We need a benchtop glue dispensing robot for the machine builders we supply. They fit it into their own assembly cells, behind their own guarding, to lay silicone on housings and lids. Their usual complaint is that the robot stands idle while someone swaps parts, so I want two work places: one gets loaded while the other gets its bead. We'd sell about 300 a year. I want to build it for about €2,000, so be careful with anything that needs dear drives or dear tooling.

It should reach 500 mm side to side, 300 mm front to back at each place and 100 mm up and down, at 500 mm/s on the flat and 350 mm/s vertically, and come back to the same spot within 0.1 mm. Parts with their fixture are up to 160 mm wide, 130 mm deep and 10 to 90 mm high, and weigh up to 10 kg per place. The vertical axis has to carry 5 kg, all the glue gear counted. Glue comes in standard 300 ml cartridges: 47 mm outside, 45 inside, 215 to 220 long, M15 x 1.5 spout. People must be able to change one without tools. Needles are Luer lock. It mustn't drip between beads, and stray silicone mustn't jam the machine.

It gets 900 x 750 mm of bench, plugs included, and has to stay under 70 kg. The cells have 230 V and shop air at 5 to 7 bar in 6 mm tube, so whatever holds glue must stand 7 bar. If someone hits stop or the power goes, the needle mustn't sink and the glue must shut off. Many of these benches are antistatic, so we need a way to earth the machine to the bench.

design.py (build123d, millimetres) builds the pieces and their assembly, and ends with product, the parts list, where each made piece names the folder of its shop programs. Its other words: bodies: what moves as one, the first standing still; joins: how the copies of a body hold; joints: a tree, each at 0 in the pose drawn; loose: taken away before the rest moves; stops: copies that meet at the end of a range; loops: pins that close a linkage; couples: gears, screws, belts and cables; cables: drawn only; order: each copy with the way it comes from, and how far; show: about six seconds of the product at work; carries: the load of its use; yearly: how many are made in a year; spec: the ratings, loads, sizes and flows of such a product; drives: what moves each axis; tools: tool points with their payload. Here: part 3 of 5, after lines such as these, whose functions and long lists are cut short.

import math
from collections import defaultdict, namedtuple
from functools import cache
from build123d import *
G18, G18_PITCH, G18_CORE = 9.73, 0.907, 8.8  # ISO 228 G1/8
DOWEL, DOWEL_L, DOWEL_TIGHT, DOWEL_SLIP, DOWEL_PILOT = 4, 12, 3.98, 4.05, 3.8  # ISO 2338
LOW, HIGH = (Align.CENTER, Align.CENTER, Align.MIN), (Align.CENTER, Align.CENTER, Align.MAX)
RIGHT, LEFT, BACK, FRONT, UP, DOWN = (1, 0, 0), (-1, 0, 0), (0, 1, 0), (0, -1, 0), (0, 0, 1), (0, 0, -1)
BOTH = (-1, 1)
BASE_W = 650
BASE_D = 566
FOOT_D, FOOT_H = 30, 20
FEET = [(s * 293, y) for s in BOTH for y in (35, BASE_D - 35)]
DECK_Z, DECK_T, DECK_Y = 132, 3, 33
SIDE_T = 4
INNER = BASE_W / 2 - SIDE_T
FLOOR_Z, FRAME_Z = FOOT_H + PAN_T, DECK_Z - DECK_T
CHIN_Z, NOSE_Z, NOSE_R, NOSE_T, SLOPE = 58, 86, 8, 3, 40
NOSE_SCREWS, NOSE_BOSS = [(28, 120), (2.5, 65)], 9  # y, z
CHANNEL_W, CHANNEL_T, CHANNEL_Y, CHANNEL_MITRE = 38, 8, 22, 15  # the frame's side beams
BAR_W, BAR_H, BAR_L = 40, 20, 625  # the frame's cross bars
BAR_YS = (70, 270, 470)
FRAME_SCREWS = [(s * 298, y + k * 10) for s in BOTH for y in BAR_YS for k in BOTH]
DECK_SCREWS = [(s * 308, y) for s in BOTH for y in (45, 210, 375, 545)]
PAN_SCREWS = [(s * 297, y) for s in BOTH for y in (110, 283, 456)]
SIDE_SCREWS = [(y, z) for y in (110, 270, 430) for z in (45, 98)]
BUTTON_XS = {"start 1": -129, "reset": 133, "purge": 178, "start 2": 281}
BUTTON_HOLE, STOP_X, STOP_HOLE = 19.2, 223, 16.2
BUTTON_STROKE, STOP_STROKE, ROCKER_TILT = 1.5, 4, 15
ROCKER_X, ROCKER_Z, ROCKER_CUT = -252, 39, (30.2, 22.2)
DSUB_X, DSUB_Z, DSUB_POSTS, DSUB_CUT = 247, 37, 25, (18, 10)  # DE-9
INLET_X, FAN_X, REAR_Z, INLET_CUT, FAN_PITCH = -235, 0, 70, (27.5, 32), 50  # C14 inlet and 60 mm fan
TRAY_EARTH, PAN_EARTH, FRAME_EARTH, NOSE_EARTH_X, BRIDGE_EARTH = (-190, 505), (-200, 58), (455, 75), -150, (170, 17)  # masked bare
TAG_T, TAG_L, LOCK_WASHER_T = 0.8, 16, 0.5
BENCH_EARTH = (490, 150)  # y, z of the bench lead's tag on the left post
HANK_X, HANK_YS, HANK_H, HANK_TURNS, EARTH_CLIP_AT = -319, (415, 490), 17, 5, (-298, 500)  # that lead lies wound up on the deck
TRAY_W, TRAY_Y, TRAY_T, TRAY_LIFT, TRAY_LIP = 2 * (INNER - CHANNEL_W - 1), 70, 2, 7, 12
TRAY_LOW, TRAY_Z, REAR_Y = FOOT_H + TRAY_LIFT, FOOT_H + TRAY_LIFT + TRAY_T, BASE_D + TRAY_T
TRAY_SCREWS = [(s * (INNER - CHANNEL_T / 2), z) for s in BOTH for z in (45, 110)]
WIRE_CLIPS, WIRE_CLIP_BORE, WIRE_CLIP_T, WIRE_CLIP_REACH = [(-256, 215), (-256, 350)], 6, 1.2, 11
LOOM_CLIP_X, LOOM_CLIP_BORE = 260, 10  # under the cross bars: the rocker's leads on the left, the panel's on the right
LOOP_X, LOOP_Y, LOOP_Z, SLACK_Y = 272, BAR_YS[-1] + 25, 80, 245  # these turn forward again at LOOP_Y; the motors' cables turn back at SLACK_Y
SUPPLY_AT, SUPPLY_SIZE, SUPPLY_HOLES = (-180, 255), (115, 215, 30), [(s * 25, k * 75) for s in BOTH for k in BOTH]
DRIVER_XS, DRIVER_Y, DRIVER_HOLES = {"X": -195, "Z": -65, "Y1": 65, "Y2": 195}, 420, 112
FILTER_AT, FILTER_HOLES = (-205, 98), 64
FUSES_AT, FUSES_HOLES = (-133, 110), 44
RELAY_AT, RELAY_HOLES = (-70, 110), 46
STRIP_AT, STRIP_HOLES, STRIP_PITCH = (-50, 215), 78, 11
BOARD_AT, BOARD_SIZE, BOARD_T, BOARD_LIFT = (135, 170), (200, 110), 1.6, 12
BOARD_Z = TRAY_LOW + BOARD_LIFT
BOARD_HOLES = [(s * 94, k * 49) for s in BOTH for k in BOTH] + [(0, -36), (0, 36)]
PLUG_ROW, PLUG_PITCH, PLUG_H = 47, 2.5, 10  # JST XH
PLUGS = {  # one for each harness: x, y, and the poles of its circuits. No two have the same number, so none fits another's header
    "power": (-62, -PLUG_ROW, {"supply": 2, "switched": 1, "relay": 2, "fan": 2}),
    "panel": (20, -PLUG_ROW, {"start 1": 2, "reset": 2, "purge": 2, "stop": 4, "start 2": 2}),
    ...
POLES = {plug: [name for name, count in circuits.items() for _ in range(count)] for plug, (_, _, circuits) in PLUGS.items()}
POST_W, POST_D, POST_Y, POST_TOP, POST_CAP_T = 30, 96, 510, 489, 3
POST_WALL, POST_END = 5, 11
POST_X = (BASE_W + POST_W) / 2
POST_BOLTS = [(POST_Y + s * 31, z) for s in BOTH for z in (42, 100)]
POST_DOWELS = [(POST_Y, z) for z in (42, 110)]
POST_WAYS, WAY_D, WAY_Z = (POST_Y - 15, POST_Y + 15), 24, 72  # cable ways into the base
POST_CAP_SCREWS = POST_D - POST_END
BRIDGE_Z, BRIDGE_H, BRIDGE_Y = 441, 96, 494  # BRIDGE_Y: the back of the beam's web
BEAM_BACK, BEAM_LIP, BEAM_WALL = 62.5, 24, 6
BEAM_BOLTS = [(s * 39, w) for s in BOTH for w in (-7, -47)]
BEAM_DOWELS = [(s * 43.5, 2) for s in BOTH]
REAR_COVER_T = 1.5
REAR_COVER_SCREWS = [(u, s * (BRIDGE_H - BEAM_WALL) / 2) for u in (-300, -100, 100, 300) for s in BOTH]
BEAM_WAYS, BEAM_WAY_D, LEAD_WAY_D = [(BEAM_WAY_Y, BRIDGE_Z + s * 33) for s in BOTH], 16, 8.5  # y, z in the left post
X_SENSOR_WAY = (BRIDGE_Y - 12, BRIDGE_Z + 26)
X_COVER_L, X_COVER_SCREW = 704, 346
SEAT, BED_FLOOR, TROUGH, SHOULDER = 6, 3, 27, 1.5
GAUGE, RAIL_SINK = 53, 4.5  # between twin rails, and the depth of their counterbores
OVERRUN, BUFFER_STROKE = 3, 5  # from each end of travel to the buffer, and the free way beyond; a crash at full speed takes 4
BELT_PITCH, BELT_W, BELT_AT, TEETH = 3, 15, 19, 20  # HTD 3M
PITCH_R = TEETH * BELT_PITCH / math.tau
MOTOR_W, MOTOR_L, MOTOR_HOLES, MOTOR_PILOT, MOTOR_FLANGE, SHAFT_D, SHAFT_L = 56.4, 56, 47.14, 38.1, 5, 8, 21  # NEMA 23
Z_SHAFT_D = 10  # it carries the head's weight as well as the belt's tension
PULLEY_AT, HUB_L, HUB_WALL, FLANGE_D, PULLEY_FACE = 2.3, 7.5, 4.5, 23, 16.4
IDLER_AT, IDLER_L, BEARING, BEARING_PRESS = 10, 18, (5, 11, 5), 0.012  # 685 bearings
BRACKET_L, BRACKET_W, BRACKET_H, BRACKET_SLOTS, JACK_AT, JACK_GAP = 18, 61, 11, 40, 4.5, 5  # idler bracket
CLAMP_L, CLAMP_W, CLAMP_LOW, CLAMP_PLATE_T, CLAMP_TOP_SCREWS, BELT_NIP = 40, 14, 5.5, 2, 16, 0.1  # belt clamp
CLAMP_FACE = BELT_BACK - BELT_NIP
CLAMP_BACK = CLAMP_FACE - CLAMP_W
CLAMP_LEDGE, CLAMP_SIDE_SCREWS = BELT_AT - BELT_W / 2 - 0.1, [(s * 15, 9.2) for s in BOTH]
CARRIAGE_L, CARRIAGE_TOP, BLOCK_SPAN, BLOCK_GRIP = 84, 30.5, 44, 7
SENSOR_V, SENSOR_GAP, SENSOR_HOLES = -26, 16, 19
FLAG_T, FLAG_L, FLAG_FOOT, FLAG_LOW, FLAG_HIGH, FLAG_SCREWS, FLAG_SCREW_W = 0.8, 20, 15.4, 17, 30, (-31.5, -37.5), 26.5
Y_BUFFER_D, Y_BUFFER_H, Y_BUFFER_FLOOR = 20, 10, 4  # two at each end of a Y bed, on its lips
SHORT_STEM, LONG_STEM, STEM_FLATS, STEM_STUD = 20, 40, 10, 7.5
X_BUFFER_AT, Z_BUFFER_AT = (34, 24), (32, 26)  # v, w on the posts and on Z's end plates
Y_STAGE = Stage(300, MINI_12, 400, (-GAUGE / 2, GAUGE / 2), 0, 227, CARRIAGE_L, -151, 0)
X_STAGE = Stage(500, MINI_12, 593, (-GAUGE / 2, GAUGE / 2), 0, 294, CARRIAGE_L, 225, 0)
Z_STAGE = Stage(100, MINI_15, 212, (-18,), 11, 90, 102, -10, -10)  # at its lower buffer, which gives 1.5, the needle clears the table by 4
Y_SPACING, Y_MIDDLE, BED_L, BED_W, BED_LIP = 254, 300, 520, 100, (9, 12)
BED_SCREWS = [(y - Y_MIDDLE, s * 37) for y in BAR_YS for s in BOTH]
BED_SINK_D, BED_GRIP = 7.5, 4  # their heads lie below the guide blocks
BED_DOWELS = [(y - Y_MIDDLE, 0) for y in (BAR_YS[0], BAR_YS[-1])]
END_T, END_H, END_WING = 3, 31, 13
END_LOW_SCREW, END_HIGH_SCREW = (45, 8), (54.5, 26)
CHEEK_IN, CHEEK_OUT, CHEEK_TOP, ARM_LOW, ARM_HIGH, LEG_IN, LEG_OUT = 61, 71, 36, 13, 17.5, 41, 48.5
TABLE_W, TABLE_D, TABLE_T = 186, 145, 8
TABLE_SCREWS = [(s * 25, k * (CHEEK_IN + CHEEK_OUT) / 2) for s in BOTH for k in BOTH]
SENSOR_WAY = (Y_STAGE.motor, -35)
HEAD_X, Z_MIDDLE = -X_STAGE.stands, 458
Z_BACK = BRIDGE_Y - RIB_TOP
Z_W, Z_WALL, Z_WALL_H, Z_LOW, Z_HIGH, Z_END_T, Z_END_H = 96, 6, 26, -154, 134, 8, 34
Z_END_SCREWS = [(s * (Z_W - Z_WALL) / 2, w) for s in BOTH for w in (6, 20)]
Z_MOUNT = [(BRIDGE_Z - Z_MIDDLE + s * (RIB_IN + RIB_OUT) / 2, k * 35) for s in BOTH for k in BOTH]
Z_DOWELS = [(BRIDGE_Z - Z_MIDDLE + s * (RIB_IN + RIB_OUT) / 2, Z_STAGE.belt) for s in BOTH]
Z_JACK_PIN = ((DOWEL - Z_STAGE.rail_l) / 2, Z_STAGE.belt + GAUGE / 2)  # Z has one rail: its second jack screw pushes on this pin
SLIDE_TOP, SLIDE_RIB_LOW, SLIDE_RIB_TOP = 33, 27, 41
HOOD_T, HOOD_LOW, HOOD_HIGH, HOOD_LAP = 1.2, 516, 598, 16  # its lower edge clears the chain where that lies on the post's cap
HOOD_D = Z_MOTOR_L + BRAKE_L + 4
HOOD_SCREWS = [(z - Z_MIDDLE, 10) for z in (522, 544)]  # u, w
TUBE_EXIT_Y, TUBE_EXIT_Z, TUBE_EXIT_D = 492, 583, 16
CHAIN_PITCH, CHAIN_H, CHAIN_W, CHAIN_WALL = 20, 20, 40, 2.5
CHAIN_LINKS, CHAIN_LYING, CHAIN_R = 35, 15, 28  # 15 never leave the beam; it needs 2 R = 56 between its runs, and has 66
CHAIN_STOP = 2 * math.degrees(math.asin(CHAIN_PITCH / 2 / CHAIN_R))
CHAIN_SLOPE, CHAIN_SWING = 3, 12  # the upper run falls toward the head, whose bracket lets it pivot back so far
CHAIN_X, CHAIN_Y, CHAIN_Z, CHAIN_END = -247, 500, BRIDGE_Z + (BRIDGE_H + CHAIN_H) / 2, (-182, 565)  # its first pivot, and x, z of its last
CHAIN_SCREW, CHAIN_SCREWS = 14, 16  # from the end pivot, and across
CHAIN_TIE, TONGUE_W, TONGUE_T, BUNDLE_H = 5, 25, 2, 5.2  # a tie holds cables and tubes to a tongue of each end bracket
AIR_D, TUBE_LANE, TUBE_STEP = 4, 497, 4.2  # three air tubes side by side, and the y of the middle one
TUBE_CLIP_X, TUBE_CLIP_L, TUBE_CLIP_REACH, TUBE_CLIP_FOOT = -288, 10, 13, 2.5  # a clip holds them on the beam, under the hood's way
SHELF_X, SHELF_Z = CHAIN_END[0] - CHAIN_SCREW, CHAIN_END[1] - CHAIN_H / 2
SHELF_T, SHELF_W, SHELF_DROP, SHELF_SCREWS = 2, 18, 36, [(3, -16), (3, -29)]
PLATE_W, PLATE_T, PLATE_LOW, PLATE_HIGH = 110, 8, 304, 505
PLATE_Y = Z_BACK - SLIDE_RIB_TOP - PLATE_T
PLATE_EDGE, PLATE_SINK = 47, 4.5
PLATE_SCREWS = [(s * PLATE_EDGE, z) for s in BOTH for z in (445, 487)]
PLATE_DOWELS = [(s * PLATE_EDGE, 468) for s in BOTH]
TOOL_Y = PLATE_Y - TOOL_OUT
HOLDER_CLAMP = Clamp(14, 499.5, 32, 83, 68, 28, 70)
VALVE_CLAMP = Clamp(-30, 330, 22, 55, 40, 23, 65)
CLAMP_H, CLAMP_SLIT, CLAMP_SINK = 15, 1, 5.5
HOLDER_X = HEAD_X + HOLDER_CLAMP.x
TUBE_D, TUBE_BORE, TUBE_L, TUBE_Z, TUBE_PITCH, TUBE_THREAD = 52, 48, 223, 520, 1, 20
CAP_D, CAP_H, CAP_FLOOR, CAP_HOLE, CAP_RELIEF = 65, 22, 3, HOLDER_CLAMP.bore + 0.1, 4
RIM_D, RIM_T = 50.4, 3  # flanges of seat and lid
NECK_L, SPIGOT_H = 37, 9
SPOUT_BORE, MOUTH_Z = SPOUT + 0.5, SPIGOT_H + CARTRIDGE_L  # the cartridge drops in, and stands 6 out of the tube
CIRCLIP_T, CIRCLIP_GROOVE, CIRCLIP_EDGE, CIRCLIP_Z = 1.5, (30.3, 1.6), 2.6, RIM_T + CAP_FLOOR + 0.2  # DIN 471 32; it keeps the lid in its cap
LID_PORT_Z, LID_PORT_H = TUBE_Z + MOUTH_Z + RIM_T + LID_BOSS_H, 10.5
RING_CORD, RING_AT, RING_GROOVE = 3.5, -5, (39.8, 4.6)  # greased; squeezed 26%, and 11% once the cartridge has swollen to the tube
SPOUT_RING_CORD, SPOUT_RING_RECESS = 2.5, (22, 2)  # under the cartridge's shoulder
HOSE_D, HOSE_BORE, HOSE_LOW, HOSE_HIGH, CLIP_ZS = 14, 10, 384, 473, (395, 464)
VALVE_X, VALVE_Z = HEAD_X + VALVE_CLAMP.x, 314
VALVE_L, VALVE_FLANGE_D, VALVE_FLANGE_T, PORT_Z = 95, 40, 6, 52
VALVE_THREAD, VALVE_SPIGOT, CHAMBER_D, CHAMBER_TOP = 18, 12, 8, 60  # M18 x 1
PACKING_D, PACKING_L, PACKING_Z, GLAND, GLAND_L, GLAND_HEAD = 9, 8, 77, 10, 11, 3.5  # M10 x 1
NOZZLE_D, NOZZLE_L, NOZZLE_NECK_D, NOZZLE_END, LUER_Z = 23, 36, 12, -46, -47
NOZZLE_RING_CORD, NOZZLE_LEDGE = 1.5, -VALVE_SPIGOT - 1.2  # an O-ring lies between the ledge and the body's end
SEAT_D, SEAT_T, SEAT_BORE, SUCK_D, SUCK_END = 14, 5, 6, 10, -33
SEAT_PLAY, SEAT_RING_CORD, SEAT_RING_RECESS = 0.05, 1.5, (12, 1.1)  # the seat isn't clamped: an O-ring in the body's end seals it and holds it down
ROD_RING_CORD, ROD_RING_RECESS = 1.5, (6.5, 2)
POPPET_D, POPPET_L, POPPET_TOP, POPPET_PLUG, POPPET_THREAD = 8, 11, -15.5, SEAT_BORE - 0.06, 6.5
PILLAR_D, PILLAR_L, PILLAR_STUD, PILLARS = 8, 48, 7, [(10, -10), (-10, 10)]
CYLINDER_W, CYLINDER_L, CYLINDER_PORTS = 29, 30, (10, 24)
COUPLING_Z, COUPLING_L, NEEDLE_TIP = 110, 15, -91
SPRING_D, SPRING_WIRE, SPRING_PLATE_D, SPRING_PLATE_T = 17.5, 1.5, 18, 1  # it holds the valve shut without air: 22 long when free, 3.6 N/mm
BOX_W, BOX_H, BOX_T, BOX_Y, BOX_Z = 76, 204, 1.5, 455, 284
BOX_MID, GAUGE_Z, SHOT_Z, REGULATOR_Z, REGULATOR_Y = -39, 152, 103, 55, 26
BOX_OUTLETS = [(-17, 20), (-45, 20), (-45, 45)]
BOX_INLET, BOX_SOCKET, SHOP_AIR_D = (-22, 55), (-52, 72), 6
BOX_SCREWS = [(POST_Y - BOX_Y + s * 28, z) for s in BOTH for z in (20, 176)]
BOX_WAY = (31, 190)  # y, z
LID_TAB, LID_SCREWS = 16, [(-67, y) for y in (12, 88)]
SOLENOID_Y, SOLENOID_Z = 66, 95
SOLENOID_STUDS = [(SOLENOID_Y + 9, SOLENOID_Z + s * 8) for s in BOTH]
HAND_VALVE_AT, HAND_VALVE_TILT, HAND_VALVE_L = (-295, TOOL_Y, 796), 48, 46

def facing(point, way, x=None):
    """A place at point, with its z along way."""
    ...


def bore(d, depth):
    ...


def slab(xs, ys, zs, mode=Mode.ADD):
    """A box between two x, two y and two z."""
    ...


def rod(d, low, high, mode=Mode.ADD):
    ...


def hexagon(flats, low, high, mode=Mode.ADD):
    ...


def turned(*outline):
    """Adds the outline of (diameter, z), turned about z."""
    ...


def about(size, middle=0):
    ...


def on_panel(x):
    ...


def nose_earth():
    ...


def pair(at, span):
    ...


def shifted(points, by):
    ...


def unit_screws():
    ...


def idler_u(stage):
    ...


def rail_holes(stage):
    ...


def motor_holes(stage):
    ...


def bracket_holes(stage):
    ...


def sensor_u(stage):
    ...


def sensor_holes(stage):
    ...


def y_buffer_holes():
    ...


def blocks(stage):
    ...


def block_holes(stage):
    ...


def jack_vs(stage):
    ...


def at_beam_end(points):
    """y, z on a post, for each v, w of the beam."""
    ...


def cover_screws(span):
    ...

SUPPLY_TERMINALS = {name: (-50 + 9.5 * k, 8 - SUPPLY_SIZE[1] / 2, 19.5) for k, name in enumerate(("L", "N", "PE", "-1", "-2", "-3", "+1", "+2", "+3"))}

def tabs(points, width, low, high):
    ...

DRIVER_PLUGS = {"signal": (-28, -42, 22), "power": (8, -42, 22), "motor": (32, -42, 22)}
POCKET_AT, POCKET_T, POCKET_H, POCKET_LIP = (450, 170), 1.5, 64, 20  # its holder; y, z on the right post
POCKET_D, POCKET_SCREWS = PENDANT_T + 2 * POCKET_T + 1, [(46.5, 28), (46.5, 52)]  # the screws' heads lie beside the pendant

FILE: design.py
def make_needle_hub():
    with BuildPart() as hub:
        turned((4.3, -12), (7, -12), (7, -16), (6, -16), (5.4, -25), (2.4, -31), (1.3, -31), (1.3, -26), (3.94, -22), (3.94, -18))
    return hub.part


def make_needle():
    with BuildPart() as needle:
        rod(1.3, NEEDLE_TIP - LUER_Z, -26)
        rod(0.9, NEEDLE_TIP - LUER_Z, -26, Mode.SUBTRACT)
    return needle.part


ELBOW_H, ELBOW_OUT, COLLAR_H, COLLET_BITE = 11, 17, 2.5, 0.04


@cache
def make_push_in_branch(thread, flats, ways):  # an elbow or a tee on a stud
    with BuildPart() as fitting:
        rod(thread, -4 if thread < G18 else -6, 0)
        hexagon(flats, 0, 4)
        rod(9, 0, ELBOW_H)
        for way in ways:
            with Locations(facing((0, 0, ELBOW_H), way)):
                turned((0, -5), (7, -5), (10, -3), (10, ELBOW_OUT), (8, ELBOW_OUT), (8, ELBOW_OUT + COLLAR_H), (0, ELBOW_OUT + COLLAR_H))
        for way in ways:
            with Locations(facing((0, 0, ELBOW_H), way)):
                rod(4.1, -2, ELBOW_OUT + COLLAR_H, Mode.SUBTRACT)
        rod(2.5, -6, ELBOW_H, Mode.SUBTRACT)
    return fitting.part


def make_push_in(thread, length, flats, height, tube):  # straight, or a bulkhead union if its thread is long
    with BuildPart() as fitting:
        rod(thread, -length, 0)
        hexagon(flats, 0, 3.5)
        rod(tube + 5.5, 0, height)
        Hole(tube / 2 - COLLET_BITE)
    return fitting.part


def make_air_inlet():  # it takes the shop's tube outside, and the machine's thinner one inside
    length, height = 14, 12
    with BuildPart() as inlet:
        rod(14, -length, 0)
        hexagon(17, 0, 3.5)
        rod(SHOP_AIR_D + 5.5, 0, height)
        Hole(AIR_D / 2 - COLLET_BITE)
        rod(SHOP_AIR_D - 2 * COLLET_BITE, -1, height, Mode.SUBTRACT)
    return inlet.part


def make_collars(tube, *heights):  # the release collars of a push-in fitting
    with BuildPart() as collars:
        for z in heights:
            rod(tube + 5, z, z + COLLAR_H)
        Hole(tube / 2 + 0.05)
    return collars.part


def make_lid_tube():  # from the lid's fitting, at the origin, into the hand valve, which it carries
    along = Vector(1, 0, 0).rotate(Axis.Y, -HAND_VALVE_TILT)
    mouth = Vector(HAND_VALVE_AT) - (HOLDER_X, TOOL_Y, LID_PORT_Z) + along * HAND_VALVE_L / 2
    with BuildPart() as tube:
        with BuildLine():
            stem = Line((0, 0, 0), (0, 0, LID_PORT_H + COLLAR_H))
            Bezier(stem @ 1, stem @ 1 + (0, 0, 28), mouth + along * 33, mouth)
            Line(mouth, mouth - along * 13)
        with BuildSketch():
            Circle(2)
            Circle(1.25, mode=Mode.SUBTRACT)
        sweep()
    return tube.part


def make_silencer():
    with BuildPart() as silencer:
        rod(G18, -6, 0)
        hexagon(12, 0, 4)
        rod(10, 0, 7)
    return silencer.part


def make_hand_valve():  # the tube runs along z, the knob points to +x
    with BuildPart() as valve:
        rod(13, *about(HAND_VALVE_L - 2 * COLLAR_H))
        slab((-12, 6), about(15), about(22))
        with Locations(facing((0, 0, 0), RIGHT)):
            rod(17, 0, 12)
            rod(15, 12, 16)
        slab((16, 22), about(5), about(17))
        with Locations(facing((2, 0, 0), FRONT)):
            rod(8, *about(19))  # a round boss on each side
        Hole(2 - COLLET_BITE)
        with Locations(*[facing((-8.5, -7.5, z), FRONT) for z in about(14)]):
            bore(3.4, 15)
    return valve.part


def make_gauge_case():
    with BuildPart() as case:
        turned((0, -38), (10, -38), (10, -24), (38, -24), (38, -9), (40, -9), (40, 0), (45, 0), (45, 3), (41, 6), (37, 6), (37, 0), (0, 0))
        rod(4.1, -38, -26, Mode.SUBTRACT)  # the push-in fitting on its stem is drawn with it
    return case.part


def make_gauge_dial():
    with BuildPart() as dial:
        rod(37, 0, 1)
        with Locations((0, 0, 1)), PolarLocations(15.5, 21, -45, 270, endpoint=True):
            Box(3, 0.5, 1, mode=Mode.SUBTRACT)
    return dial.part


def make_gauge_pointer():
    with BuildPart() as pointer:
        rod(3.5, 1, 2.6)
        with BuildSketch(Plane.XY.offset(2)):
            Polygon((-7, -1.3), (15, -0.25), (15, 0.25), (-7, 1.3), align=None, rotation=218)
        extrude(amount=0.5)
    return pointer.part


def make_gauge_window():
    with BuildPart() as window:
        rod(37, 4, 5)
    return window.part


REGULATOR_W = 38


def make_regulator_body():
    with BuildPart() as body:
        slab(about(REGULATOR_W), about(REGULATOR_W), (-42, -8))
        chamfer(body.edges().filter_by(Axis.Z), 4)
        rod(36, -8, -BOX_T)
        rod(30, -8, 8)
        with Locations(*[facing((0, s * REGULATOR_W / 2, -REGULATOR_Y), (0, s, 0)) for s in BOTH]):
            bore(G18, 8)
            bore(4, REGULATOR_W / 2)
    return body.part


def make_regulator_nut():
    with BuildPart() as nut:
        rod(37, 0, 6)
        Hole(15)
        with PolarLocations(19.5, 12):
            Hole(1.8)
    return nut.part


def make_regulator_knob():
    with BuildPart() as knob:
        turned((0, 8), (28, 8), (27, 26), (24, 28), (16, 28), (15, 27), (0, 27))
        with PolarLocations(14.5, 16):
            rod(3, 13, 28, Mode.SUBTRACT)
    return knob.part


SOLENOID_PORTS = {"A": (-9.5, 1), "B": (9.5, 1), "P": (0, -1), "R": (-16, -1), "S": (16, -1)}  # x, and the side; at rest P feeds A
SOLENOID_SIZE = (60, 27, 18)


def solenoid_port(name):
    x, side = SOLENOID_PORTS[name]
    return facing((x, side * SOLENOID_SIZE[1] / 2, SOLENOID_SIZE[2] / 2), (0, side, 0), DOWN)


def make_solenoid_body():
    with BuildPart() as body:
        Box(*SOLENOID_SIZE, align=LOW)
        with Locations(*pair((0, -9), 16)):
            Hole(1.65)
        with Locations(*map(solenoid_port, SOLENOID_PORTS)):
            bore(G18, 8)
    return body.part


def make_solenoid_coil():  # with its pilot block and plug
    with BuildPart() as coil:
        slab((30, 68), about(26), (0.3, 17.7))
        slab((43, 68), about(16), (-25, 1))
        with Locations(facing((68, 0, -14), RIGHT), facing((68, 0, 9), RIGHT)):
            rod(12, 0, 5)
    return coil.part


def make_pedal_socket():  # GX12
    with BuildPart() as socket:
        rod(15, 0, 2)
        rod(12, -9, 5)
        rod(9, -2, 5, Mode.SUBTRACT)
        tabs(pair((0, 0), 4), 1.5, -14, 3)
    return socket.part


# ================================================================ where each copy sits, in the order of assembly
PLACES, BODIES, JOINS = defaultdict(list), defaultdict(list), []


def listed(vector):
    return [round(value, 3) + 0 for value in vector]


def spot(place, *point):
    return listed((place * Pos(*point)).position)


def heading(place, way=UP):
    return listed((place * Pos(way)).position - place.position)


def copy_of(name, place, body):
    PLACES[name].append(place)
    BODIES[body].append(last(name))
    return last(name)


def last(name, back=0):
    return f"{name}-{len(PLACES[name]) - back}"


def entry(copies, way, travel):
    """A step of assembly; way is a direction, or a list of moves out of its place."""
    if isinstance(way[0], tuple):
        return {"put": copies, "path": [list(move) for move in way]}
    return {"put": copies, "from": list(way), "travel": travel}


def put(name, places, body="frame", way=None, travel=40, join=None):
    """Places copies of a piece. Each comes in along its own z, unless a way is given."""
    batches = defaultdict(list)
    for place in places:
        batches[tuple(way or heading(place))].append(copy_of(name, place, body))
        if join:
            JOINS.append([last(name), *join])
    return [entry(copies, along, travel) for along, copies in batches.items()]


def unit(names, place, body="frame", way=None, travel=40, moving=None):
    """Places the parts of one bought unit; the last may belong to a body that moves."""
    copies = [copy_of(name, place, moving if moving and name == names[-1] else body) for name in names]
    return [entry(copies, way or heading(place), travel)]


def group(name, steps, way, travel):
    return [{"group": name, "steps": [{"put": steps[0]["put"]}] + steps[1:]}, entry(["@" + name], way, travel)]


def on(frame, points, z, way=UP):
    return [frame * facing((x, y, z), way) for x, y in points]


def behind(place, wall):
    """On the far side of the wall that a part sits in."""
    return place * facing((0, 0, -wall), DOWN)


WORLD = Location()
Axle = namedtuple("Axle", "stage frame fixed kind carriage top plug_turn")
AXES = {"Y1": Axle(Y_STAGE, facing((-Y_SPACING / 2, Y_MIDDLE, DECK_Z), UP, BACK), "frame", "Y", "Y saddle", CARRIAGE_TOP, 180),
        "Y2": Axle(Y_STAGE, facing((Y_SPACING / 2, Y_MIDDLE, DECK_Z), UP, BACK), "frame", "Y", "Y saddle", CARRIAGE_TOP, 180),
        "X": Axle(X_STAGE, facing((0, BRIDGE_Y, BRIDGE_Z), FRONT, LEFT), "frame", "X", "X carriage", CARRIAGE_TOP, 180),
        "Z": Axle(Z_STAGE, facing((HEAD_X, Z_BACK, Z_MIDDLE), FRONT, UP), "X", "Z", "Z slide", SLIDE_TOP, 0)}
JOINTS, STOPS, COUPLES, DRIVES, TAGS = [], [], [], [], {}


def earth_point(place, fastener, **turns):
    """Named ring tags, each turned its own way, under a serrated lock washer and a screw or nut."""
    steps = []
    for k, (name, turn) in enumerate(turns.items()):
        TAGS[name] = place * Pos(0, 0, k * TAG_T) * Rot(0, 0, turn)
        steps += put("Earth tag", [TAGS[name]])
    top = place * Pos(0, 0, len(turns) * TAG_T)
    return steps + put("Lock washer", [top]) + put(fastener, [top * Pos(0, 0, LOCK_WASHER_T)])


def end_buffer(place, length, body="frame"):
    stem = put("Long buffer stem" if length == LONG_STEM else "Short buffer stem", [place], body)
    return stem + put("End buffer", [place * facing((0, 0, length), DOWN)], body, heading(place))


def motor_place(axis):
    stage, frame = AXES[axis][:2]
    return frame * Location((stage.motor, stage.belt), AXES[axis].plug_turn)

def belt_stage(axis):
    """Guides, motor, idler, belt, carriage and sensor on a bed; all its screws take threadlocker. The body that it moves has the axis' name."""
    stage, frame, fixed, kind, carriage, top, _ = AXES[axis]
    guide, braked, out = stage.guide, axis == "Z", heading(frame)
    rotor, idler = f"{axis} rotor", f"{axis} idler"
    pulley, shaft_d = ("Z pulley", Z_SHAFT_D) if braked else ("Pulley", SHAFT_D)
    hub_r = shaft_d / 2 + HUB_WALL
    slide, shaft, wheel = frame * Pos(stage.stands, 0), frame * Pos(stage.motor, stage.belt), frame * Pos(idler_u(stage), stage.belt)
    grip = slide * Pos(stage.clamp, stage.belt)

    steps = put(f"{kind} rail", on(frame, [(0, v) for v in stage.rails], SEAT), fixed)
    steps += put(f"Cap screw M3x{guide.height}", on(frame, rail_holes(stage), SEAT + guide.height - RAIL_SINK), fixed)
    for point in reversed(blocks(stage)):
        steps += put(f"Guide block {guide.width}", on(slide, [point], SEAT), axis, heading(frame, LEFT), stage.rail_l + 60)

    motor = unit(["Z motor caps", "Z motor stator", "Motor brake"] if braked else ["Motor caps", "Motor stator"], motor_place(axis), fixed)
    motor[0]["put"].append(copy_of("Braked rotor" if braked else "Motor rotor", shaft, rotor))
    peak, speed = (190, 350) if braked else (120, 500)  # the holding torque at the pulley; half of it is left at full speed
    DRIVES.append({"joint": axis, "by": [motor[0]["put"][1], motor[0]["put"][-1]], "rated": peak / 2, "peak": peak, "speed": speed, "brake": braked})
    motor += put(pulley, [shaft * Pos(0, 0, PULLEY_AT)], rotor)
    motor += put("Set screw M3x5", on(shaft, [(hub_r, 0)], PULLEY_AT + HUB_L / 2, RIGHT) + on(shaft, [(0, hub_r + 0.5)], PULLEY_AT + HUB_L / 2, BACK), rotor)
    steps += group(f"{axis} motor", motor, heading(frame, DOWN), 100)
    steps += put("Cap screw M4x10", on(frame, motor_holes(stage), -MOTOR_FLANGE, DOWN), fixed, travel=90)

    tensioner = put("Idler bracket", [wheel * Pos(0, 0, SEAT)], fixed)
    roller = put("Idler", [wheel * Location((0, 0, IDLER_AT), math.degrees((idler_u(stage) - stage.motor) / PITCH_R))], idler)
    for w, way in ((BEARING[2], DOWN), (IDLER_L - BEARING[2], UP)):
        roller += unit(["Bearing inner ring", "Bearing outer ring"], wheel * facing((0, 0, IDLER_AT + w), way), fixed, moving=idler)
        JOINS.append([last("Bearing outer ring"), last("Idler"), "press"])
    roller[2:2] = put("Idler spacer", [wheel * Pos(0, 0, IDLER_AT + BEARING[2])], fixed)
    roller += put("Idler shim", [wheel * Pos(0, 0, IDLER_AT + IDLER_L)], fixed)
    tensioner += group(f"{axis} roller", roller, heading(frame, RIGHT), 40)
    tensioner += put("Idler axle", [wheel * Pos(0, 0, IDLER_AT)], fixed, heading(frame, DOWN), join=(last("Idler bracket"), "press"))
    jacks = [(-stage.rail_l / 2 - 20, v) for v in jack_vs(stage)]  # they set 35 N in each run of the belt, on Z 55 N
    tensioner += put("Set screw M4x20", on(frame, jacks, SEAT + JACK_AT, LEFT), fixed)
    steps += group(f"{axis} tensioner", tensioner, out, 40)
    steps += put("Cap screw M4x16", on(frame, bracket_holes(stage), SEAT + BRACKET_H), fixed)

    jaws = put("Belt clamp", [grip], axis) + put("Clamp plate", [grip * Pos(0, CLAMP_FACE)], axis, heading(frame, BACK))
    jaws += put("Button screw M3x16", [grip * facing((u, CLAMP_BACK, w), FRONT) for u, w in CLAMP_SIDE_SCREWS], axis)
    steps += group(f"{axis} belt clamp", jaws, out, 40)
    steps.append({"put": [copy_of(f"{kind} belt", shaft * Pos(0, 0, BELT_AT - BELT_W / 2), fixed)], "in_place": "threaded"})  # one end goes through the fork
    steps += put(carriage, [slide], axis)
    steps += put("Cap screw M3x10", on(slide, block_holes(stage), SEAT + guide.top + BLOCK_GRIP), axis)
    steps += put("Flat screw M3x10", on(grip, pair((0, 0), CLAMP_TOP_SCREWS), top), axis)
    steps += put("Home flag", [slide * Pos(stage.carriage_l / 2, 0)], axis)
    steps += put("Button screw M3x6", on(slide, [(stage.carriage_l / 2 + FLAG_T, v) for v in FLAG_SCREWS], FLAG_SCREW_W, RIGHT), axis, travel=25)
    steps += put("Home sensor", on(frame, [(sensor_u(stage), SENSOR_V)], SEAT), fixed)
    steps += put("Cap screw M3x8", on(frame, sensor_holes(stage), SEAT + 3), fixed)

    sense = -1 if axis == "X" else 1  # X counts to the right, away from its motor
    ends = [sense * (s * (stage.travel / 2 + OVERRUN) - stage.stands) for s in BOTH]
    buffer = "Y buffer" if kind == "Y" else "End buffer"
    JOINTS.append({"name": axis, "type": "slide", "on": fixed, "moves": axis, "at": spot(slide, 0, stage.rails[0], SEAT + guide.height),
                   "axis": heading(frame, (sense, 0, 0)), "range": sorted(ends)})
    STOPS.extend({"joint": axis, "at": end, "between": [last(carriage), last(buffer, back)]} for end, back in zip(ends, (1, 0)))
    for body, place in ((rotor, shaft), (idler, wheel)):
        JOINTS.append({"name": body, "type": "hinge", "on": fixed, "moves": body, "at": spot(place, 0, 0, BELT_AT), "axis": out})
    COUPLES.append({"follows": rotor, "drive": axis, "ratio": -sense * 360 / (TEETH * BELT_PITCH), "between": [last(pulley), last("Belt clamp")], "belt": last(f"{kind} belt")})
    COUPLES.append({"follows": idler, "drive": rotor, "between": [last("Idler"), last(pulley)], "belt": last(f"{kind} belt")})
    return steps


def control(name, parts, place, kind, way, travel=None):
    """Places a bought unit whose second part slides or turns in the first."""
    steps = unit(parts, place, moving=name)
    pair_of_copies = [last(part) for part in parts]
    JOINTS.append({"name": name, "type": kind, "on": "frame", "moves": name, "at": spot(place, 0, 0, 0), "axis": heading(place, way)})
    if travel:
        JOINTS[-1] |= {"range": [0, travel], "holds_by": pair_of_copies}
        STOPS.append({"joint": name, "at": travel, "between": pair_of_copies})
    return steps


def at_sides(points, x):
    return [facing((s * x, y, z), (s, 0, 0)) for s in BOTH for y, z in points]


def base_frame():
    steps = [{"put": [copy_of("Left side beam", Pos(-INNER, 0), "frame"), copy_of("Right side beam", Pos(INNER, 0), "frame")]}]
    steps += put("Cross bar", [Pos(0, y, FRAME_Z) for y in BAR_YS], way=BACK, travel=BASE_D)
    steps += put("Flat screw M6x20", on(WORLD, FRAME_SCREWS, FRAME_Z))
    for s, clip in zip(BOTH, ("Wire clip", "Loom clip")):
        places = [facing((s * LOOM_CLIP_X, y, FRAME_Z - BAR_H), DOWN, (s, 0, 0)) for y in BAR_YS]
        steps += put(clip, places) + put("Button screw M4x10", [place * Pos(0, 0, 2 * WIRE_CLIP_T) for place in places])
        steps += put("Side plate", [Pos(s * (INNER + SIDE_T / 2), 0)], way=(s, 0, 0))
    steps += put("Button screw M4x12", at_sides(SIDE_SCREWS, BASE_W / 2))
    steps += earth_point(facing((CHANNEL_T - INNER, *FRAME_EARTH), RIGHT), "Button screw M4x10", frame=180, to_pan=220, to_bridge=100)
    panel = put("Nose panel", [WORLD]) + earth_point(nose_earth(), "Button screw M4x6", nose=0)
    for name, x in BUTTON_XS.items():
        panel += control(name, ["Button body", "Button"], on_panel(x), "slide", DOWN, BUTTON_STROKE) + put("Button nut", [behind(on_panel(x), NOSE_T)])
    panel += control("stop", ["Stop body", "Stop head"], on_panel(STOP_X), "slide", DOWN, STOP_STROKE) + put("Stop nut", [behind(on_panel(STOP_X), NOSE_T)])
    steps += group("panel", panel, FRONT, 80) + put("Button screw M4x12", at_sides(NOSE_SCREWS, BASE_W / 2))
    for bar, (u, _) in zip(("Cross bar-1", last("Cross bar")), BED_DOWELS):
        steps += put("Dowel", on(WORLD, pair((0, Y_MIDDLE + u), Y_SPACING), DECK_Z + BED_FLOOR - DOWEL_L), join=(bar, "press"))
    return steps + put("Deck", [Pos(0, 0, FRAME_Z)]) + put("Flat screw M4x10", on(WORLD, DECK_SCREWS, DECK_Z))


def y_module(axis):
    frame = AXES[axis].frame

    def in_ends(v, w):
        return [frame * facing((s * (BED_L / 2 + END_T), k * v, w), (s, 0, 0)) for s in BOTH for k in BOTH]

    module = put("Y bed", [frame]) + put("Lead bush", on(frame, [SENSOR_WAY], SEAT), join=(last("Y bed"), "snap"))
    module += put("Y buffer", on(frame, y_buffer_holes(), BED_LIP[1])) + put("Cap screw M4x12", on(frame, y_buffer_holes(), BED_LIP[1] + Y_BUFFER_FLOOR))
    steps = group(f"{axis} module", module + belt_stage(axis), UP, 80) + put("Cap screw M4x16", on(frame, BED_SCREWS, BED_GRIP))
    steps += put("Y cover", [frame], way=BACK, travel=BED_L + 20)
    for s in BOTH:
        steps += put("Y end plate", [frame * Pos(s * (BED_L + END_T) / 2, 0)], way=(0, s, 0))
    steps += put("Button screw M4x10", in_ends(*END_LOW_SCREW)) + put("Button screw M3x10", in_ends(*END_HIGH_SCREW))
    table = frame * Pos(Y_STAGE.stands, 0, CHEEK_TOP)
    return steps + put("Table", [table], axis) + put("Flat screw M5x16", on(table, TABLE_SCREWS, TABLE_T), axis)


def upright(s, name):
    def on_face(points, depth=0, way=(-s, 0, 0)):
        return [facing((s * (BASE_W / 2 + depth), y, z), way) for y, z in points]

    column = put(name, [Pos(s * POST_X, POST_Y)])
    column += put("Dowel", on_face(POST_DOWELS + at_beam_end(BEAM_DOWELS), POST_WALL), join=(last(name), "press"))
    column += end_buffer(*on_face(at_beam_end([X_BUFFER_AT])), SHORT_STEM)
    if s < 0:
        for bush, points in (("Beam bush", BEAM_WAYS), ("Lead bush", [X_SENSOR_WAY])):
            column += put(bush, on_face(points), join=(last(name), "snap"))
        column += earth_point(*on_face([BENCH_EARTH], POST_W, LEFT), "Button screw M4x6", bench=180)
    return group(name.lower(), column, (s, 0, 0), 40) + put("Cap screw M6x16", on_face(POST_BOLTS, POST_WALL, (s, 0, 0)), travel=60)


def bridge():
    def bolts(s):
        return put("Cap screw M6x20", [facing((s * (BASE_W / 2 + POST_WALL), y, z), (s, 0, 0)) for y, z in at_beam_end(BEAM_BOLTS)], travel=60)

    frame = AXES["X"].frame
    right, left = upright(1, "Right post"), upright(-1, "Left post")
    beam = put("Bridge beam", [frame]) + earth_point(frame * facing((*BRIDGE_EARTH, 0), DOWN), "Button screw M4x6", bridge=0)
    steps = right + group("X module", beam + belt_stage("X"), LEFT, 60) + bolts(1) + left + bolts(-1)
    steps += put("Post bush", [facing((CHANNEL_T - INNER, y, WAY_Z), RIGHT) for y in POST_WAYS], join=("Left post-1", "snap"))
    cover = frame * Pos(0, 0, BRIDGE_Y - POST_Y + POST_D / 2)
    steps += put("X cover", [cover]) + put("Flat screw M3x10", [cover * Pos(p) for p in cover_screws(2 * X_COVER_SCREW)])
    steps += put("Bridge rear cover", [frame * Pos(0, 0, -BEAM_BACK)], way=BACK)
    steps += put("Button screw M3x6", on(frame, REAR_COVER_SCREWS, -BEAM_BACK - REAR_COVER_T, DOWN))
    clip = Pos(TUBE_CLIP_X, TUBE_LANE - TUBE_CLIP_REACH, POST_TOP)
    steps += put("Tube clip", [clip]) + put("Button screw M3x8", [clip * Pos(0, 0, TUBE_CLIP_FOOT)])
    steps += put("Post cap", [Pos(s * POST_X, POST_Y, POST_TOP) for s in BOTH])
    return steps + put("Flat screw M3x8", on(WORLD, [(s * POST_X, y) for s in BOTH for y in about(POST_CAP_SCREWS, POST_Y)], POST_TOP + POST_CAP_T))


def chain_pivots(headings):
    pivots = [(CHAIN_X, CHAIN_Z)]
    for angle in map(math.radians, headings):
        pivots.append((pivots[-1][0] + CHAIN_PITCH * math.cos(angle), pivots[-1][1] + CHAIN_PITCH * math.sin(angle)))
    return pivots


@cache
def chain_headings(travel):
    """Where each link points when the head has moved so far. Its tubes and cables spring the bend open; this rolls along the beam
    at half the head's speed, and at the end of the stroke onto the post's cap."""
    lying, bend, rise = CHAIN_LYING, 30, 0
    for _ in range(200):
        headings = [min(max((k - lying) * bend, rise * (k >= CHAIN_LYING)), 180 + CHAIN_SLOPE) for k in range(CHAIN_LINKS)]
        *pivots, (x, z) = chain_pivots(headings)
        over_cap = min([height for along, height in pivots if along > BASE_W / 2 - CHAIN_PITCH] + [z]) - CHAIN_Z - POST_CAP_T
        lying += (CHAIN_END[0] + travel - x) / (2 * CHAIN_PITCH)
        bend += (z - CHAIN_END[1]) / 6
        rise = max(0, rise - over_cap / 20)
    return headings


def chain_bends(travel):
    headings = chain_headings(travel)
    return {f"link {k + 1}": headings[k] - headings[k - 1] for k in range(CHAIN_LYING, CHAIN_LINKS)}


LINKS = [("frame" if k < CHAIN_LYING else f"link {k + 1}", Pos(x, CHAIN_Y, z) * Rot(0, -angle, 0))
         for k, ((x, z), angle) in enumerate(zip(chain_pivots(chain_headings(0)), chain_headings(0)))]


def drag_chain():
    chain = [copy_of("Chain foot", Pos(CHAIN_X - CHAIN_PITCH, CHAIN_Y, CHAIN_Z), "frame")] + [copy_of("Chain link", place, body) for body, place in LINKS]
    chain.append(copy_of("Chain head", Pos(CHAIN_END[0], CHAIN_Y, CHAIN_END[1]) * Rot(0, 180, 0), "X"))
    for (before, _), (body, place) in zip(LINKS[CHAIN_LYING - 1:], LINKS[CHAIN_LYING:]):
        bent = chain_bends(0)[body]
        JOINTS.append({"name": body, "type": "hinge", "on": before, "moves": body, "at": spot(place, 0, 0, 0), "axis": list(FRONT),
                       "range": listed((-bent, CHAIN_STOP - bent)), "limp": True})
    steps = [{"put": [copy], "in_place": "opened"} for copy in chain]  # it comes clipped together, and is laid on whole
    for bracket, body, x, z in ((chain[0], "frame", CHAIN_X - CHAIN_SCREW, BRIDGE_Z + BRIDGE_H / 2), (chain[-1], "X", SHELF_X, SHELF_Z)):
        steps += put("Flat screw M3x6", on(WORLD, [(x, y) for y in about(CHAIN_SCREWS, CHAIN_Y)], z + CHAIN_WALL), body, travel=20)
        steps.append({"put": [copy_of("Cable tie", Pos(x + CHAIN_SCREW - CHAIN_TIE, CHAIN_Y, z + CHAIN_H / 2), body)], "in_place": "tied"})
        JOINS.append([last("Cable tie"), bracket, "tie"])
    return steps


def z_unit():
    frame = AXES["Z"].frame
    steps = put("Dowel", on(frame, Z_DOWELS, BED_FLOOR - DOWEL_L), "X", join=("X carriage-1", "press"))
    ends = []
    for u, turn, stem in ((Z_LOW, 180, LONG_STEM), (Z_HIGH, 0, SHORT_STEM)):
        end = frame * Location((u, 0), turn)
        plate = put("Z end plate", [end], "X") + end_buffer(end * facing((0, *Z_BUFFER_AT), LEFT), stem, "X")
        ends += group(last("Z end plate").lower(), plate, heading(end, RIGHT), 70)
        ends += put("Button screw M3x16", [end * facing((Z_END_T, v, w), RIGHT) for v, w in Z_END_SCREWS], "X")
    housing = put("Z housing", [frame], "X") + put("Dowel", on(frame, [Z_JACK_PIN], 1), "X", join=("Z housing-1", "press"))
    steps += group("Z channel", housing, FRONT, 40) + put("Button screw M4x12", on(frame, Z_MOUNT, SEAT), "X") + belt_stage("Z") + ends
    cover = frame * Pos((Z_LOW + Z_HIGH) / 2, 0, Z_END_H)
    steps += put("Z cover", [cover], "X") + put("Flat screw M3x10", [cover * Pos(p) for p in cover_screws(Z_HIGH - Z_LOW + Z_END_T)], "X")
    shelf = Pos(SHELF_X, Z_BACK, SHELF_Z)
    nuts = on(shelf, [(0, y) for y in about(CHAIN_SCREWS, CHAIN_Y - Z_BACK)], -SHELF_T, DOWN)
    steps += group("shelf", put("Chain shelf", [shelf], "X") + put("Clinch nut M3", nuts, "X", join=("Chain shelf-1", "press")), BACK, 120)
    steps += put("Button screw M3x8", [shelf * facing((x, SHELF_T, z), BACK) for x, z in SHELF_SCREWS], "X")
    steps += drag_chain()
    steps += put("Motor hood", [Pos(HEAD_X, Z_BACK + HOOD_D, (HOOD_LOW + HOOD_HIGH) / 2)], "X", BACK, 150)
    steps += put("Hood bush", [facing((HEAD_X - Z_W / 2 - HOOD_T, TUBE_EXIT_Y, TUBE_EXIT_Z), LEFT)], "X", join=("Motor hood-1", "snap"))
    return steps + put("Button screw M3x6", [frame * facing((u, s * (Z_W / 2 + HOOD_T), w), (0, s, 0)) for s in BOTH for u, w in HOOD_SCREWS], "X", travel=12)


VALVE, HOLDER = Pos(VALVE_X, TOOL_Y, VALVE_Z), Pos(HOLDER_X, TOOL_Y, TUBE_Z)
CYLINDER = VALVE * Pos(0, 0, VALVE_L + PILLAR_L)
CYLINDER_ELBOWS = [CYLINDER * facing((0, -CYLINDER_W / 2, z), FRONT) for z in CYLINDER_PORTS]
LID_PORT = Pos(HOLDER_X, TOOL_Y, LID_PORT_Z)
HAND_VALVE = Pos(HAND_VALVE_AT) * Rot(0, 90 - HAND_VALVE_TILT, 0) * Rot(0, 0, 180)


def glue_valve():
    def at(z):
        return [VALVE * Pos(0, 0, z)]

    steps = put("Valve body", at(0), "Z") + put("Rod ring", at(PACKING_Z - ROD_RING_RECESS[1] / 2), "Z")
    steps += put("Valve packing", at(PACKING_Z), "Z") + put("Valve gland", at(PACKING_Z + PACKING_L), "Z")
    steps += put("Valve spring", at(VALVE_L), "Z", join=("Valve body-1", "rests"))
    stem = put("Valve rod", at(0), "valve") + put("Nut M4", at(COUPLING_Z - SPRING_PLATE_T - 3.2), "valve")
    stem += put("Spring plate", at(COUPLING_Z - SPRING_PLATE_T), "valve") + put("Coupling", at(COUPLING_Z), "valve")
    steps += group("valve stem", stem, UP, 150) + put("Seat ring", at((SEAT_RING_RECESS[1] - SEAT_PLAY) / 2 - VALVE_SPIGOT), "Z", DOWN)
    steps += put("Valve seat", at(-VALVE_SPIGOT - SEAT_T), "Z", DOWN) + put("Nozzle ring", at((NOZZLE_LEDGE - VALVE_SPIGOT) / 2), "Z", DOWN)
    steps += put("Valve poppet", at(POPPET_TOP), "valve", DOWN)  # with threadlocker; a spanner on the coupling holds the rod, pressed down against the spring
    steps += put("Valve nozzle", at(0), "Z", DOWN)
    actuator = unit(["Cylinder body", "Cylinder piston"], CYLINDER, "Z", moving="valve") + put("Lock nut", at(COUPLING_Z + COUPLING_L), "valve", DOWN)
    actuator += put("Valve pillar", on(VALVE, PILLARS, VALVE_L), "Z", DOWN) + put("Cylinder elbow", CYLINDER_ELBOWS, "Z")
    steps += group("valve actuator", actuator, UP, 60) + put("Cap screw M3x12", on(VALVE, PILLARS, VALVE_L - VALVE_FLANGE_T, DOWN), "Z")
    return steps + put("Luer washer", at(LUER_Z), "Z", DOWN) + put("Luer adapter", at(LUER_Z), "Z", DOWN)


def cartridge_holder():
    top = HOLDER * Pos(0, 0, MOUTH_Z)
    steps = put("Holder seat", [HOLDER], "Z") + put("Hose nipple", on(HOLDER, [(0, 0)], -RIM_T - NECK_L, DOWN), "Z")
    steps += put("Spout ring", [HOLDER * Pos(0, 0, SPIGOT_H - SPOUT_RING_RECESS[1] / 2)], "Z")
    steps += put("Holder tube", [HOLDER], "Z") + put("Holder cap", [HOLDER * Pos(0, 0, -RIM_T - CAP_FLOOR)], "Z", DOWN, 100)
    steps += unit(["Cartridge", "Cartridge plunger"], HOLDER * Pos(0, 0, SPIGOT_H), "Z", travel=240)
    lid = put("Holder lid", [top], "Z") + put("Lid ring", [top * Pos(0, 0, RING_AT - (RING_GROOVE[1] - RING_CORD) / 2)], "Z", DOWN)
    lid += put("Holder cap", on(top, [(0, 0)], RIM_T + CAP_FLOOR, DOWN), "Z", UP) + put("Circlip", [top * Pos(0, 0, CIRCLIP_Z)], "Z")
    steps += group("lid", lid, UP, 40)
    return steps + unit(["Lid fitting", "Lid fitting collar"], LID_PORT, "Z")


def dispensing_head():
    plate, port = Pos(HEAD_X, PLATE_Y), VALVE * facing((VALVE_CLAMP.bore / 2, 0, PORT_Z), RIGHT)
    steps = put("Dowel", [plate * facing((x, PLATE_T + DOWEL_L / 2, z), FRONT) for x, z in PLATE_DOWELS], "Z", join=("Z slide-1", "press"))
    steps += put("Tool plate", [plate], "Z", FRONT) + put("Cap screw M4x12", [plate * facing((x, PLATE_SINK, z), FRONT) for x, z in PLATE_SCREWS], "Z")
    tools = glue_valve() + put("Glue adapter", [port], "Z") + put("Glue elbow", [Pos(HOLDER_X, TOOL_Y, VALVE_Z + PORT_Z)], "Z", RIGHT)
    tools += put("Glue hose", [Pos(HOLDER_X, TOOL_Y, HOSE_LOW)], "Z", join=("Glue elbow-1", "press"))
    for z in CLIP_ZS:
        tools += unit(["Hose clip", "Hose clip key"], Pos(HOLDER_X, TOOL_Y, z), "Z", travel=130)
        JOINS.append([last("Hose clip"), "Glue hose-1", "clamp"])
    tools += group("holder", cartridge_holder(), UP, 60)
    JOINS.append(["Glue hose-1", "Hose nipple-1", "press"])
    clamps = (("Holder", HOLDER_CLAMP), ("Valve", VALVE_CLAMP))
    for name, clamp in clamps:
        steps += put(f"{name} bracket", [Pos(HEAD_X + clamp.x, TOOL_Y, clamp.z)], "Z", FRONT)
    steps += group("valve and holder", tools, FRONT, 80)
    for name, clamp in clamps:
        middle = Pos(HEAD_X + clamp.x, TOOL_Y, clamp.z)
        steps += put(f"{name} strap", [middle], "Z", FRONT)
        steps += put(f"Cap screw M5x{clamp.screw_l}", on(middle, pair((0, CLAMP_SINK - clamp.front), clamp.screws), 0, FRONT), "Z", travel=80)
    steps += unit(["Needle hub", "Needle"], VALVE * Pos(0, 0, LUER_Z), "Z", DOWN, 20)
    JOINS.append(["Needle hub-1", "Luer adapter-1", "press"])  # the Luer cone; the lock's thread and lugs aren't drawn
    steps += put("Lid tube", [LID_PORT], "Z", join=("Lid fitting-1", "press"))
    JOINS.append(["Lid tube-1", "Hand valve-1", "press"])  # at each end a toothed collet grips the tube
    return steps + unit(["Hand valve", "Hand valve collars"], HAND_VALVE, "Z", heading(HAND_VALVE, DOWN))


BOX = Pos(-POST_X - POST_W / 2, BOX_Y, BOX_Z)
SOLENOID = BOX * facing((-BOX_T - SOLENOID_SIZE[2], SOLENOID_Y, SOLENOID_Z), RIGHT, UP)


def air_box():
    gauge, shot, regulator = (BOX * facing((BOX_MID, 0, z), FRONT) for z in (GAUGE_Z, SHOT_Z, REGULATOR_Z))
    inlet, socket = on(BOX, [BOX_INLET, BOX_SOCKET], 0, DOWN)

    def inside(*move):
        return move, (-BOX_W - 20, 0, 0)

    def in_wall(points, x):
        return [BOX * facing((x, y, z), LEFT) for y, z in points]

    case = put("Air box", [BOX]) + put("Stud M3x25", in_wall(SOLENOID_STUDS, 0), way=RIGHT, join=("Air box-1", "press"))
    steps = group("air box", case, LEFT, 40) + put("Button screw M4x6", in_wall(BOX_SCREWS, -BOX_T), travel=100)
    steps += put("Lead bush", in_wall([BOX_WAY], -BOX_T), travel=100, join=("Left post-1", "snap"))
    for place in on(BOX, BOX_OUTLETS, BOX_H):
        steps += unit(["Bulkhead", "Bulkhead collar"], place) + put("Panel nut M12", [behind(place, BOX_T)], way=inside(0, 0, -16))
    steps += unit(["Air inlet", "Air inlet collar"], inlet) + put("Panel nut M14", [behind(inlet, BOX_T)], way=inside(0, 0, 16))
    steps += put("Pedal socket", [socket]) + put("Panel nut M12", [behind(socket, BOX_T)], way=inside(0, 0, 16))
    steps += control("shot", ["Shot button body", "Shot button"], shot, "slide", DOWN, BUTTON_STROKE)
    steps += put("Panel nut M12", [behind(shot, BOX_T)], way=inside(0, 24, 0))
    steps += unit(["Gauge case", "Gauge dial", "Gauge pointer", "Gauge window"], gauge, travel=50) + put("Gauge nut", [behind(gauge, BOX_T)], way=inside(0, 40, 0))
    reducer = control("regulator", ["Regulator body", "Regulator knob"], regulator, "hinge", UP)  # it ends after some turns, inside the unit
    reducer += put("Tee", [regulator * facing((0, s * REGULATOR_W / 2, -REGULATOR_Y), (0, s, 0)) for s in BOTH])
    steps += group("regulator", reducer, inside(0, 30, 0), 0) + put("Regulator nut", [regulator])
    valve = unit(["Solenoid body", "Solenoid coil"], SOLENOID)
    valve += put("Silencer", [SOLENOID * solenoid_port(port) for port in "RS"]) + put("Solenoid elbow", [SOLENOID * solenoid_port(port) for port in "ABP"])
    steps += group("solenoid valve", valve, LEFT, 100) + put("Nyloc nut M3", in_wall(SOLENOID_STUDS, -BOX_T - SOLENOID_SIZE[2]), travel=80)
    screws = on(BOX, LID_SCREWS, BOX_H) + on(BOX, LID_SCREWS, 0, DOWN)
    lid = put("Air box lid", [BOX]) + put("Clinch nut M3", [behind(screw, 2 * BOX_T) for screw in screws], join=("Air box lid-1", "press"))
    return steps + group("air box lid", lid, LEFT, 40) + put("Button screw M3x6", screws)


ROCKER, DSUB = facing((ROCKER_X, 0, ROCKER_Z), FRONT), facing((DSUB_X, 0, DSUB_Z), FRONT)
INLET, FAN = facing((INLET_X, REAR_Y, REAR_Z), BACK, LEFT), facing((FAN_X, BASE_D, REAR_Z), FRONT)
POCKET = Pos(POST_X + POST_W / 2, *POCKET_AT)
PENDANT = POCKET * facing((POCKET_D / 2, 0, POCKET_T), RIGHT)


def drawer():
    """It is plugged up from above while it stands behind the base: each lead from the machine has a loop for that, which it draws in behind it."""
    board, stud = Pos(*BOARD_AT, BOARD_Z), Pos(*TRAY_EARTH, TRAY_Z)
    tray = put("Tray", [Pos(0, 0, TRAY_LOW)])
    for name, points, way in (("Standoff M3", shifted(BOARD_HOLES, BOARD_AT), UP), ("Earth stud", [TRAY_EARTH], UP), ("Clinch nut M4", unit_screws() + WIRE_CLIPS, DOWN)):
        tray += put(name, on(WORLD, points, TRAY_LOW, way), way=DOWN, join=("Tray-1", "press"))
    tray += earth_point(stud, "Nut M4", inlet=180) + earth_point(stud * Pos(0, 0, TAG_T + LOCK_WASHER_T + 3.2), "Nut M4", to_supply=215, to_frame=250)
    corners = [(x, y) for x in about(FAN_PITCH) for y in about(FAN_PITCH)]
    tray += put("Mains inlet", [INLET], join=("Tray-1", "snap")) + control("fan", ["Fan frame", "Fan rotor"], FAN, "hinge", UP)
    tray += put("Cap screw M4x35", on(FAN, corners, -TRAY_T, DOWN)) + put("Nyloc nut M4", on(FAN, corners, 25))
    tray += unit(["Power supply", "Supply terminal block"], Pos(*SUPPLY_AT, TRAY_Z))
    tray += put("Button screw M4x5", on(WORLD, shifted(SUPPLY_HOLES, SUPPLY_AT), TRAY_LOW, DOWN))  # they enter 3 of the 4 that the supply allows
    for name, points in (("Stepper driver", [(x, DRIVER_Y) for x in DRIVER_XS.values()]), ("Mains filter", [FILTER_AT]),
                         ("Fuse holder", [FUSES_AT]), ("Stop relay", [RELAY_AT]), ("Terminal strip", [STRIP_AT]), ("Wire clip", WIRE_CLIPS)):
        tray += put(name, on(WORLD, points, TRAY_Z))
    tray += put("Button screw M4x8", on(WORLD, unit_screws(), TRAY_Z + 3) + on(WORLD, WIRE_CLIPS, TRAY_Z + 2 * WIRE_CLIP_T))
    tray += put("Motion board", [board]) + put("Button screw M3x6", on(board, BOARD_HOLES, BOARD_T))
    for plug, (x, y, _) in PLUGS.items():  # the header is soldered, and its plug pulls out; they are drawn as one
        tray += put(f"Board plug {len(POLES[plug])}", on(board, [(x, y)], BOARD_T), join=("Motion board-1", "solder"))
    return group("drawer", tray, BACK, BASE_D) + put("Button screw M4x10", [facing((x, REAR_Y, z), BACK) for x, z in TRAY_SCREWS])

def electrics():
    pan = put("Pan", [Pos(0, 0, FOOT_H)]) + put("Earth stud", on(WORLD, [PAN_EARTH], FOOT_H), way=DOWN, join=("Pan-1", "press"))
    pan += earth_point(Pos(*PAN_EARTH, FLOOR_Z), "Nyloc nut M4", pan=180, to_nose=0)
    pan += control("mains", ["Rocker housing", "Rocker"], ROCKER, "hinge", FRONT, ROCKER_TILT)
    JOINS.append(["Rocker housing-1", "Pan-1", "snap"])
    pan += put("Pendant socket", [DSUB], way=BACK) + put("Screw post", on(DSUB, pair((0, 0), DSUB_POSTS), 0))
    steps = group("pan", pan, DOWN, 60) + put("Button screw M4x10", on(WORLD, PAN_SCREWS, FOOT_H, DOWN))
    steps += put("Foot", on(WORLD, FEET, FOOT_H), way=DOWN) + drawer()
    steps += put("Pendant plug", [DSUB]) + put("Thumb screw", on(DSUB, pair((0, 0), DSUB_POSTS), 15))
    steps += put("Earth clip", [Pos(*EARTH_CLIP_AT, DECK_Z)], join=("Deck-1", "rests"))
    steps += put("Pendant holder", [POCKET], way=RIGHT)
    steps += put("Button screw M4x6", [POCKET * facing((POCKET_T, y, z), RIGHT) for y, z in POCKET_SCREWS])
    return steps + unit(["Pendant case", "Pendant screen", "Pendant keys"], PENDANT, "pendant", UP, 80)


ORDER = base_frame() + y_module("Y1") + y_module("Y2") + bridge() + z_unit() + dispensing_head() + air_box() + electrics()


# ================================================================ cables and air tubes
CABLES = []
LOOM_X = CHANNEL_W - INNER - 3  # the loom to the left post runs here
LIVE, NEUTRAL, EARTH, PLUS, MINUS, SIGNAL, AIR = "brown plastic", "blue plastic", "green plastic", "red plastic", "black plastic", "grey plastic", "#e4e6ea plastic"


def cable(d, finish, *corners, radius=None):
    """A run through corners that are rounded off. The name of a body stands before the corners that it carries."""
    body, points = "frame", []
    for corner in corners:
        if isinstance(corner, str):
            body = corner
        else:
            points.append((body, Vector(corner)))
    legs = [b - a for (_, a), (_, b) in zip(points, points[1:])]
    wanted = [0] + [(radius or 5 * d) * math.tan(math.radians(a.get_angle(b)) / 2) for a, b in zip(legs, legs[1:])] + [0]
    room = [min(1, leg.length / (a + b + 0.001)) for leg, a, b in zip(legs, wanted, wanted[1:])]
    backs = [0] + [back * min(a, b) for back, a, b in zip(wanted[1:], room, room[1:])] + [0]
    through = []
    for k, leg in enumerate(legs):
        way = leg.normalized()
        for (body, corner), back in ((points[k], backs[k]), (points[k + 1], -backs[k + 1])):
            if not through or (corner + way * back - Vector(through[-1][1])).length > 0.5:
                through.append([body, listed(corner + way * back), listed(way)])
    CABLES.append({"d": d, "finish": finish, "through": through})


def above(point, z):
    return *point[:2], z


def jumper(finish, a, b, z, d=2.4):
    cable(d, finish, a, above(a, z), above(b, z), b)


def on_tray(at, x, y, z):
    return at[0] + x, at[1] + y, TRAY_Z + z


def to_plug(name, z, pin=None):
    """The last two corners of a lead that comes down into a plug of the board."""
    plug = next(plug for plug, poles in POLES.items() if name in poles)
    (x, y, circuits), poles = PLUGS[plug], POLES[plug]
    pole = poles.index(name) + ((circuits[name] - 1) / 2 if pin is None else pin)
    mouth = BOARD_AT[0] + x + (pole - (len(poles) - 1) / 2) * PLUG_PITCH, BOARD_AT[1] + y, BOARD_Z + BOARD_T + PLUG_H
    return above(mouth, z), mouth


def supply_screw(name):
    return on_tray(SUPPLY_AT, *SUPPLY_TERMINALS[name])


def strip_screw(pole, side, aside=0):
    return on_tray(STRIP_AT, (pole - 2.5) * STRIP_PITCH + aside, side * 5.5, 12)


def driver_plug(axis, name, aside=0):
    return on_tray((DRIVER_XS[axis] + aside, DRIVER_Y), *DRIVER_PLUGS[name])


def in_clips(y, aside, up):
    return WIRE_CLIPS[0][0] - WIRE_CLIP_REACH + aside, y, TRAY_Z + WIRE_CLIP_T + WIRE_CLIP_BORE / 2 + up


def from_tag(name):
    return spot(TAGS[name], TAG_L, 0, 2.4), spot(TAGS[name], TAG_L + 14, 0, 2.4)


def to_tag(name):
    return reversed(from_tag(name))


def service_loop(side, inside, aside, up):
    """From the nose back through the clips under the cross bars, and forward again over the tray."""
    x, z = side * (LOOM_CLIP_X - WIRE_CLIP_REACH) + aside, FRAME_Z - BAR_H - WIRE_CLIP_T - inside / 2 + up
    return [(x, y, z) for y in (BAR_YS[0] - BAR_W / 2 - 4, LOOP_Y + up)] + [(side * LOOP_X + aside, y, LOOP_Z - up) for y in (LOOP_Y + up, TRAY_Y + 90)]


def mains_wiring():  # the four leads to the rocker are double-insulated
    for s, finish, terminal in ((1, LIVE, "L"), (-1, NEUTRAL, "N")):
        there, back = (service_loop(-1, WIRE_CLIP_BORE, aside, 1.25 * s) for aside in about(2.5))
        rear, front, high = in_clips(470, 1.25 * s, -0.8), in_clips(there[-1][1], 1.25 * s, -0.8), 81 + 3 * s
        source, switch = spot(INLET, -7 * s, 3, -32), spot(ROCKER, 0, 5.5 * s, -26)
        cable(2.4, finish, switch, (switch[0], 44 - 3 * s, switch[2]), *there, front, rear, (source[0], 520, source[2]), source)
        switched, line = spot(ROCKER, 10, 5.5 * s, -26), on_tray(FILTER_AT, -18, 7 * s, 36)
        cable(2.4, finish, switched, (switched[0], 44 - 3 * s, switched[2]), *back, above(line, high), line)
        jumper(finish, on_tray(FILTER_AT, 18, -7 * s, 36), supply_screw(terminal), high)
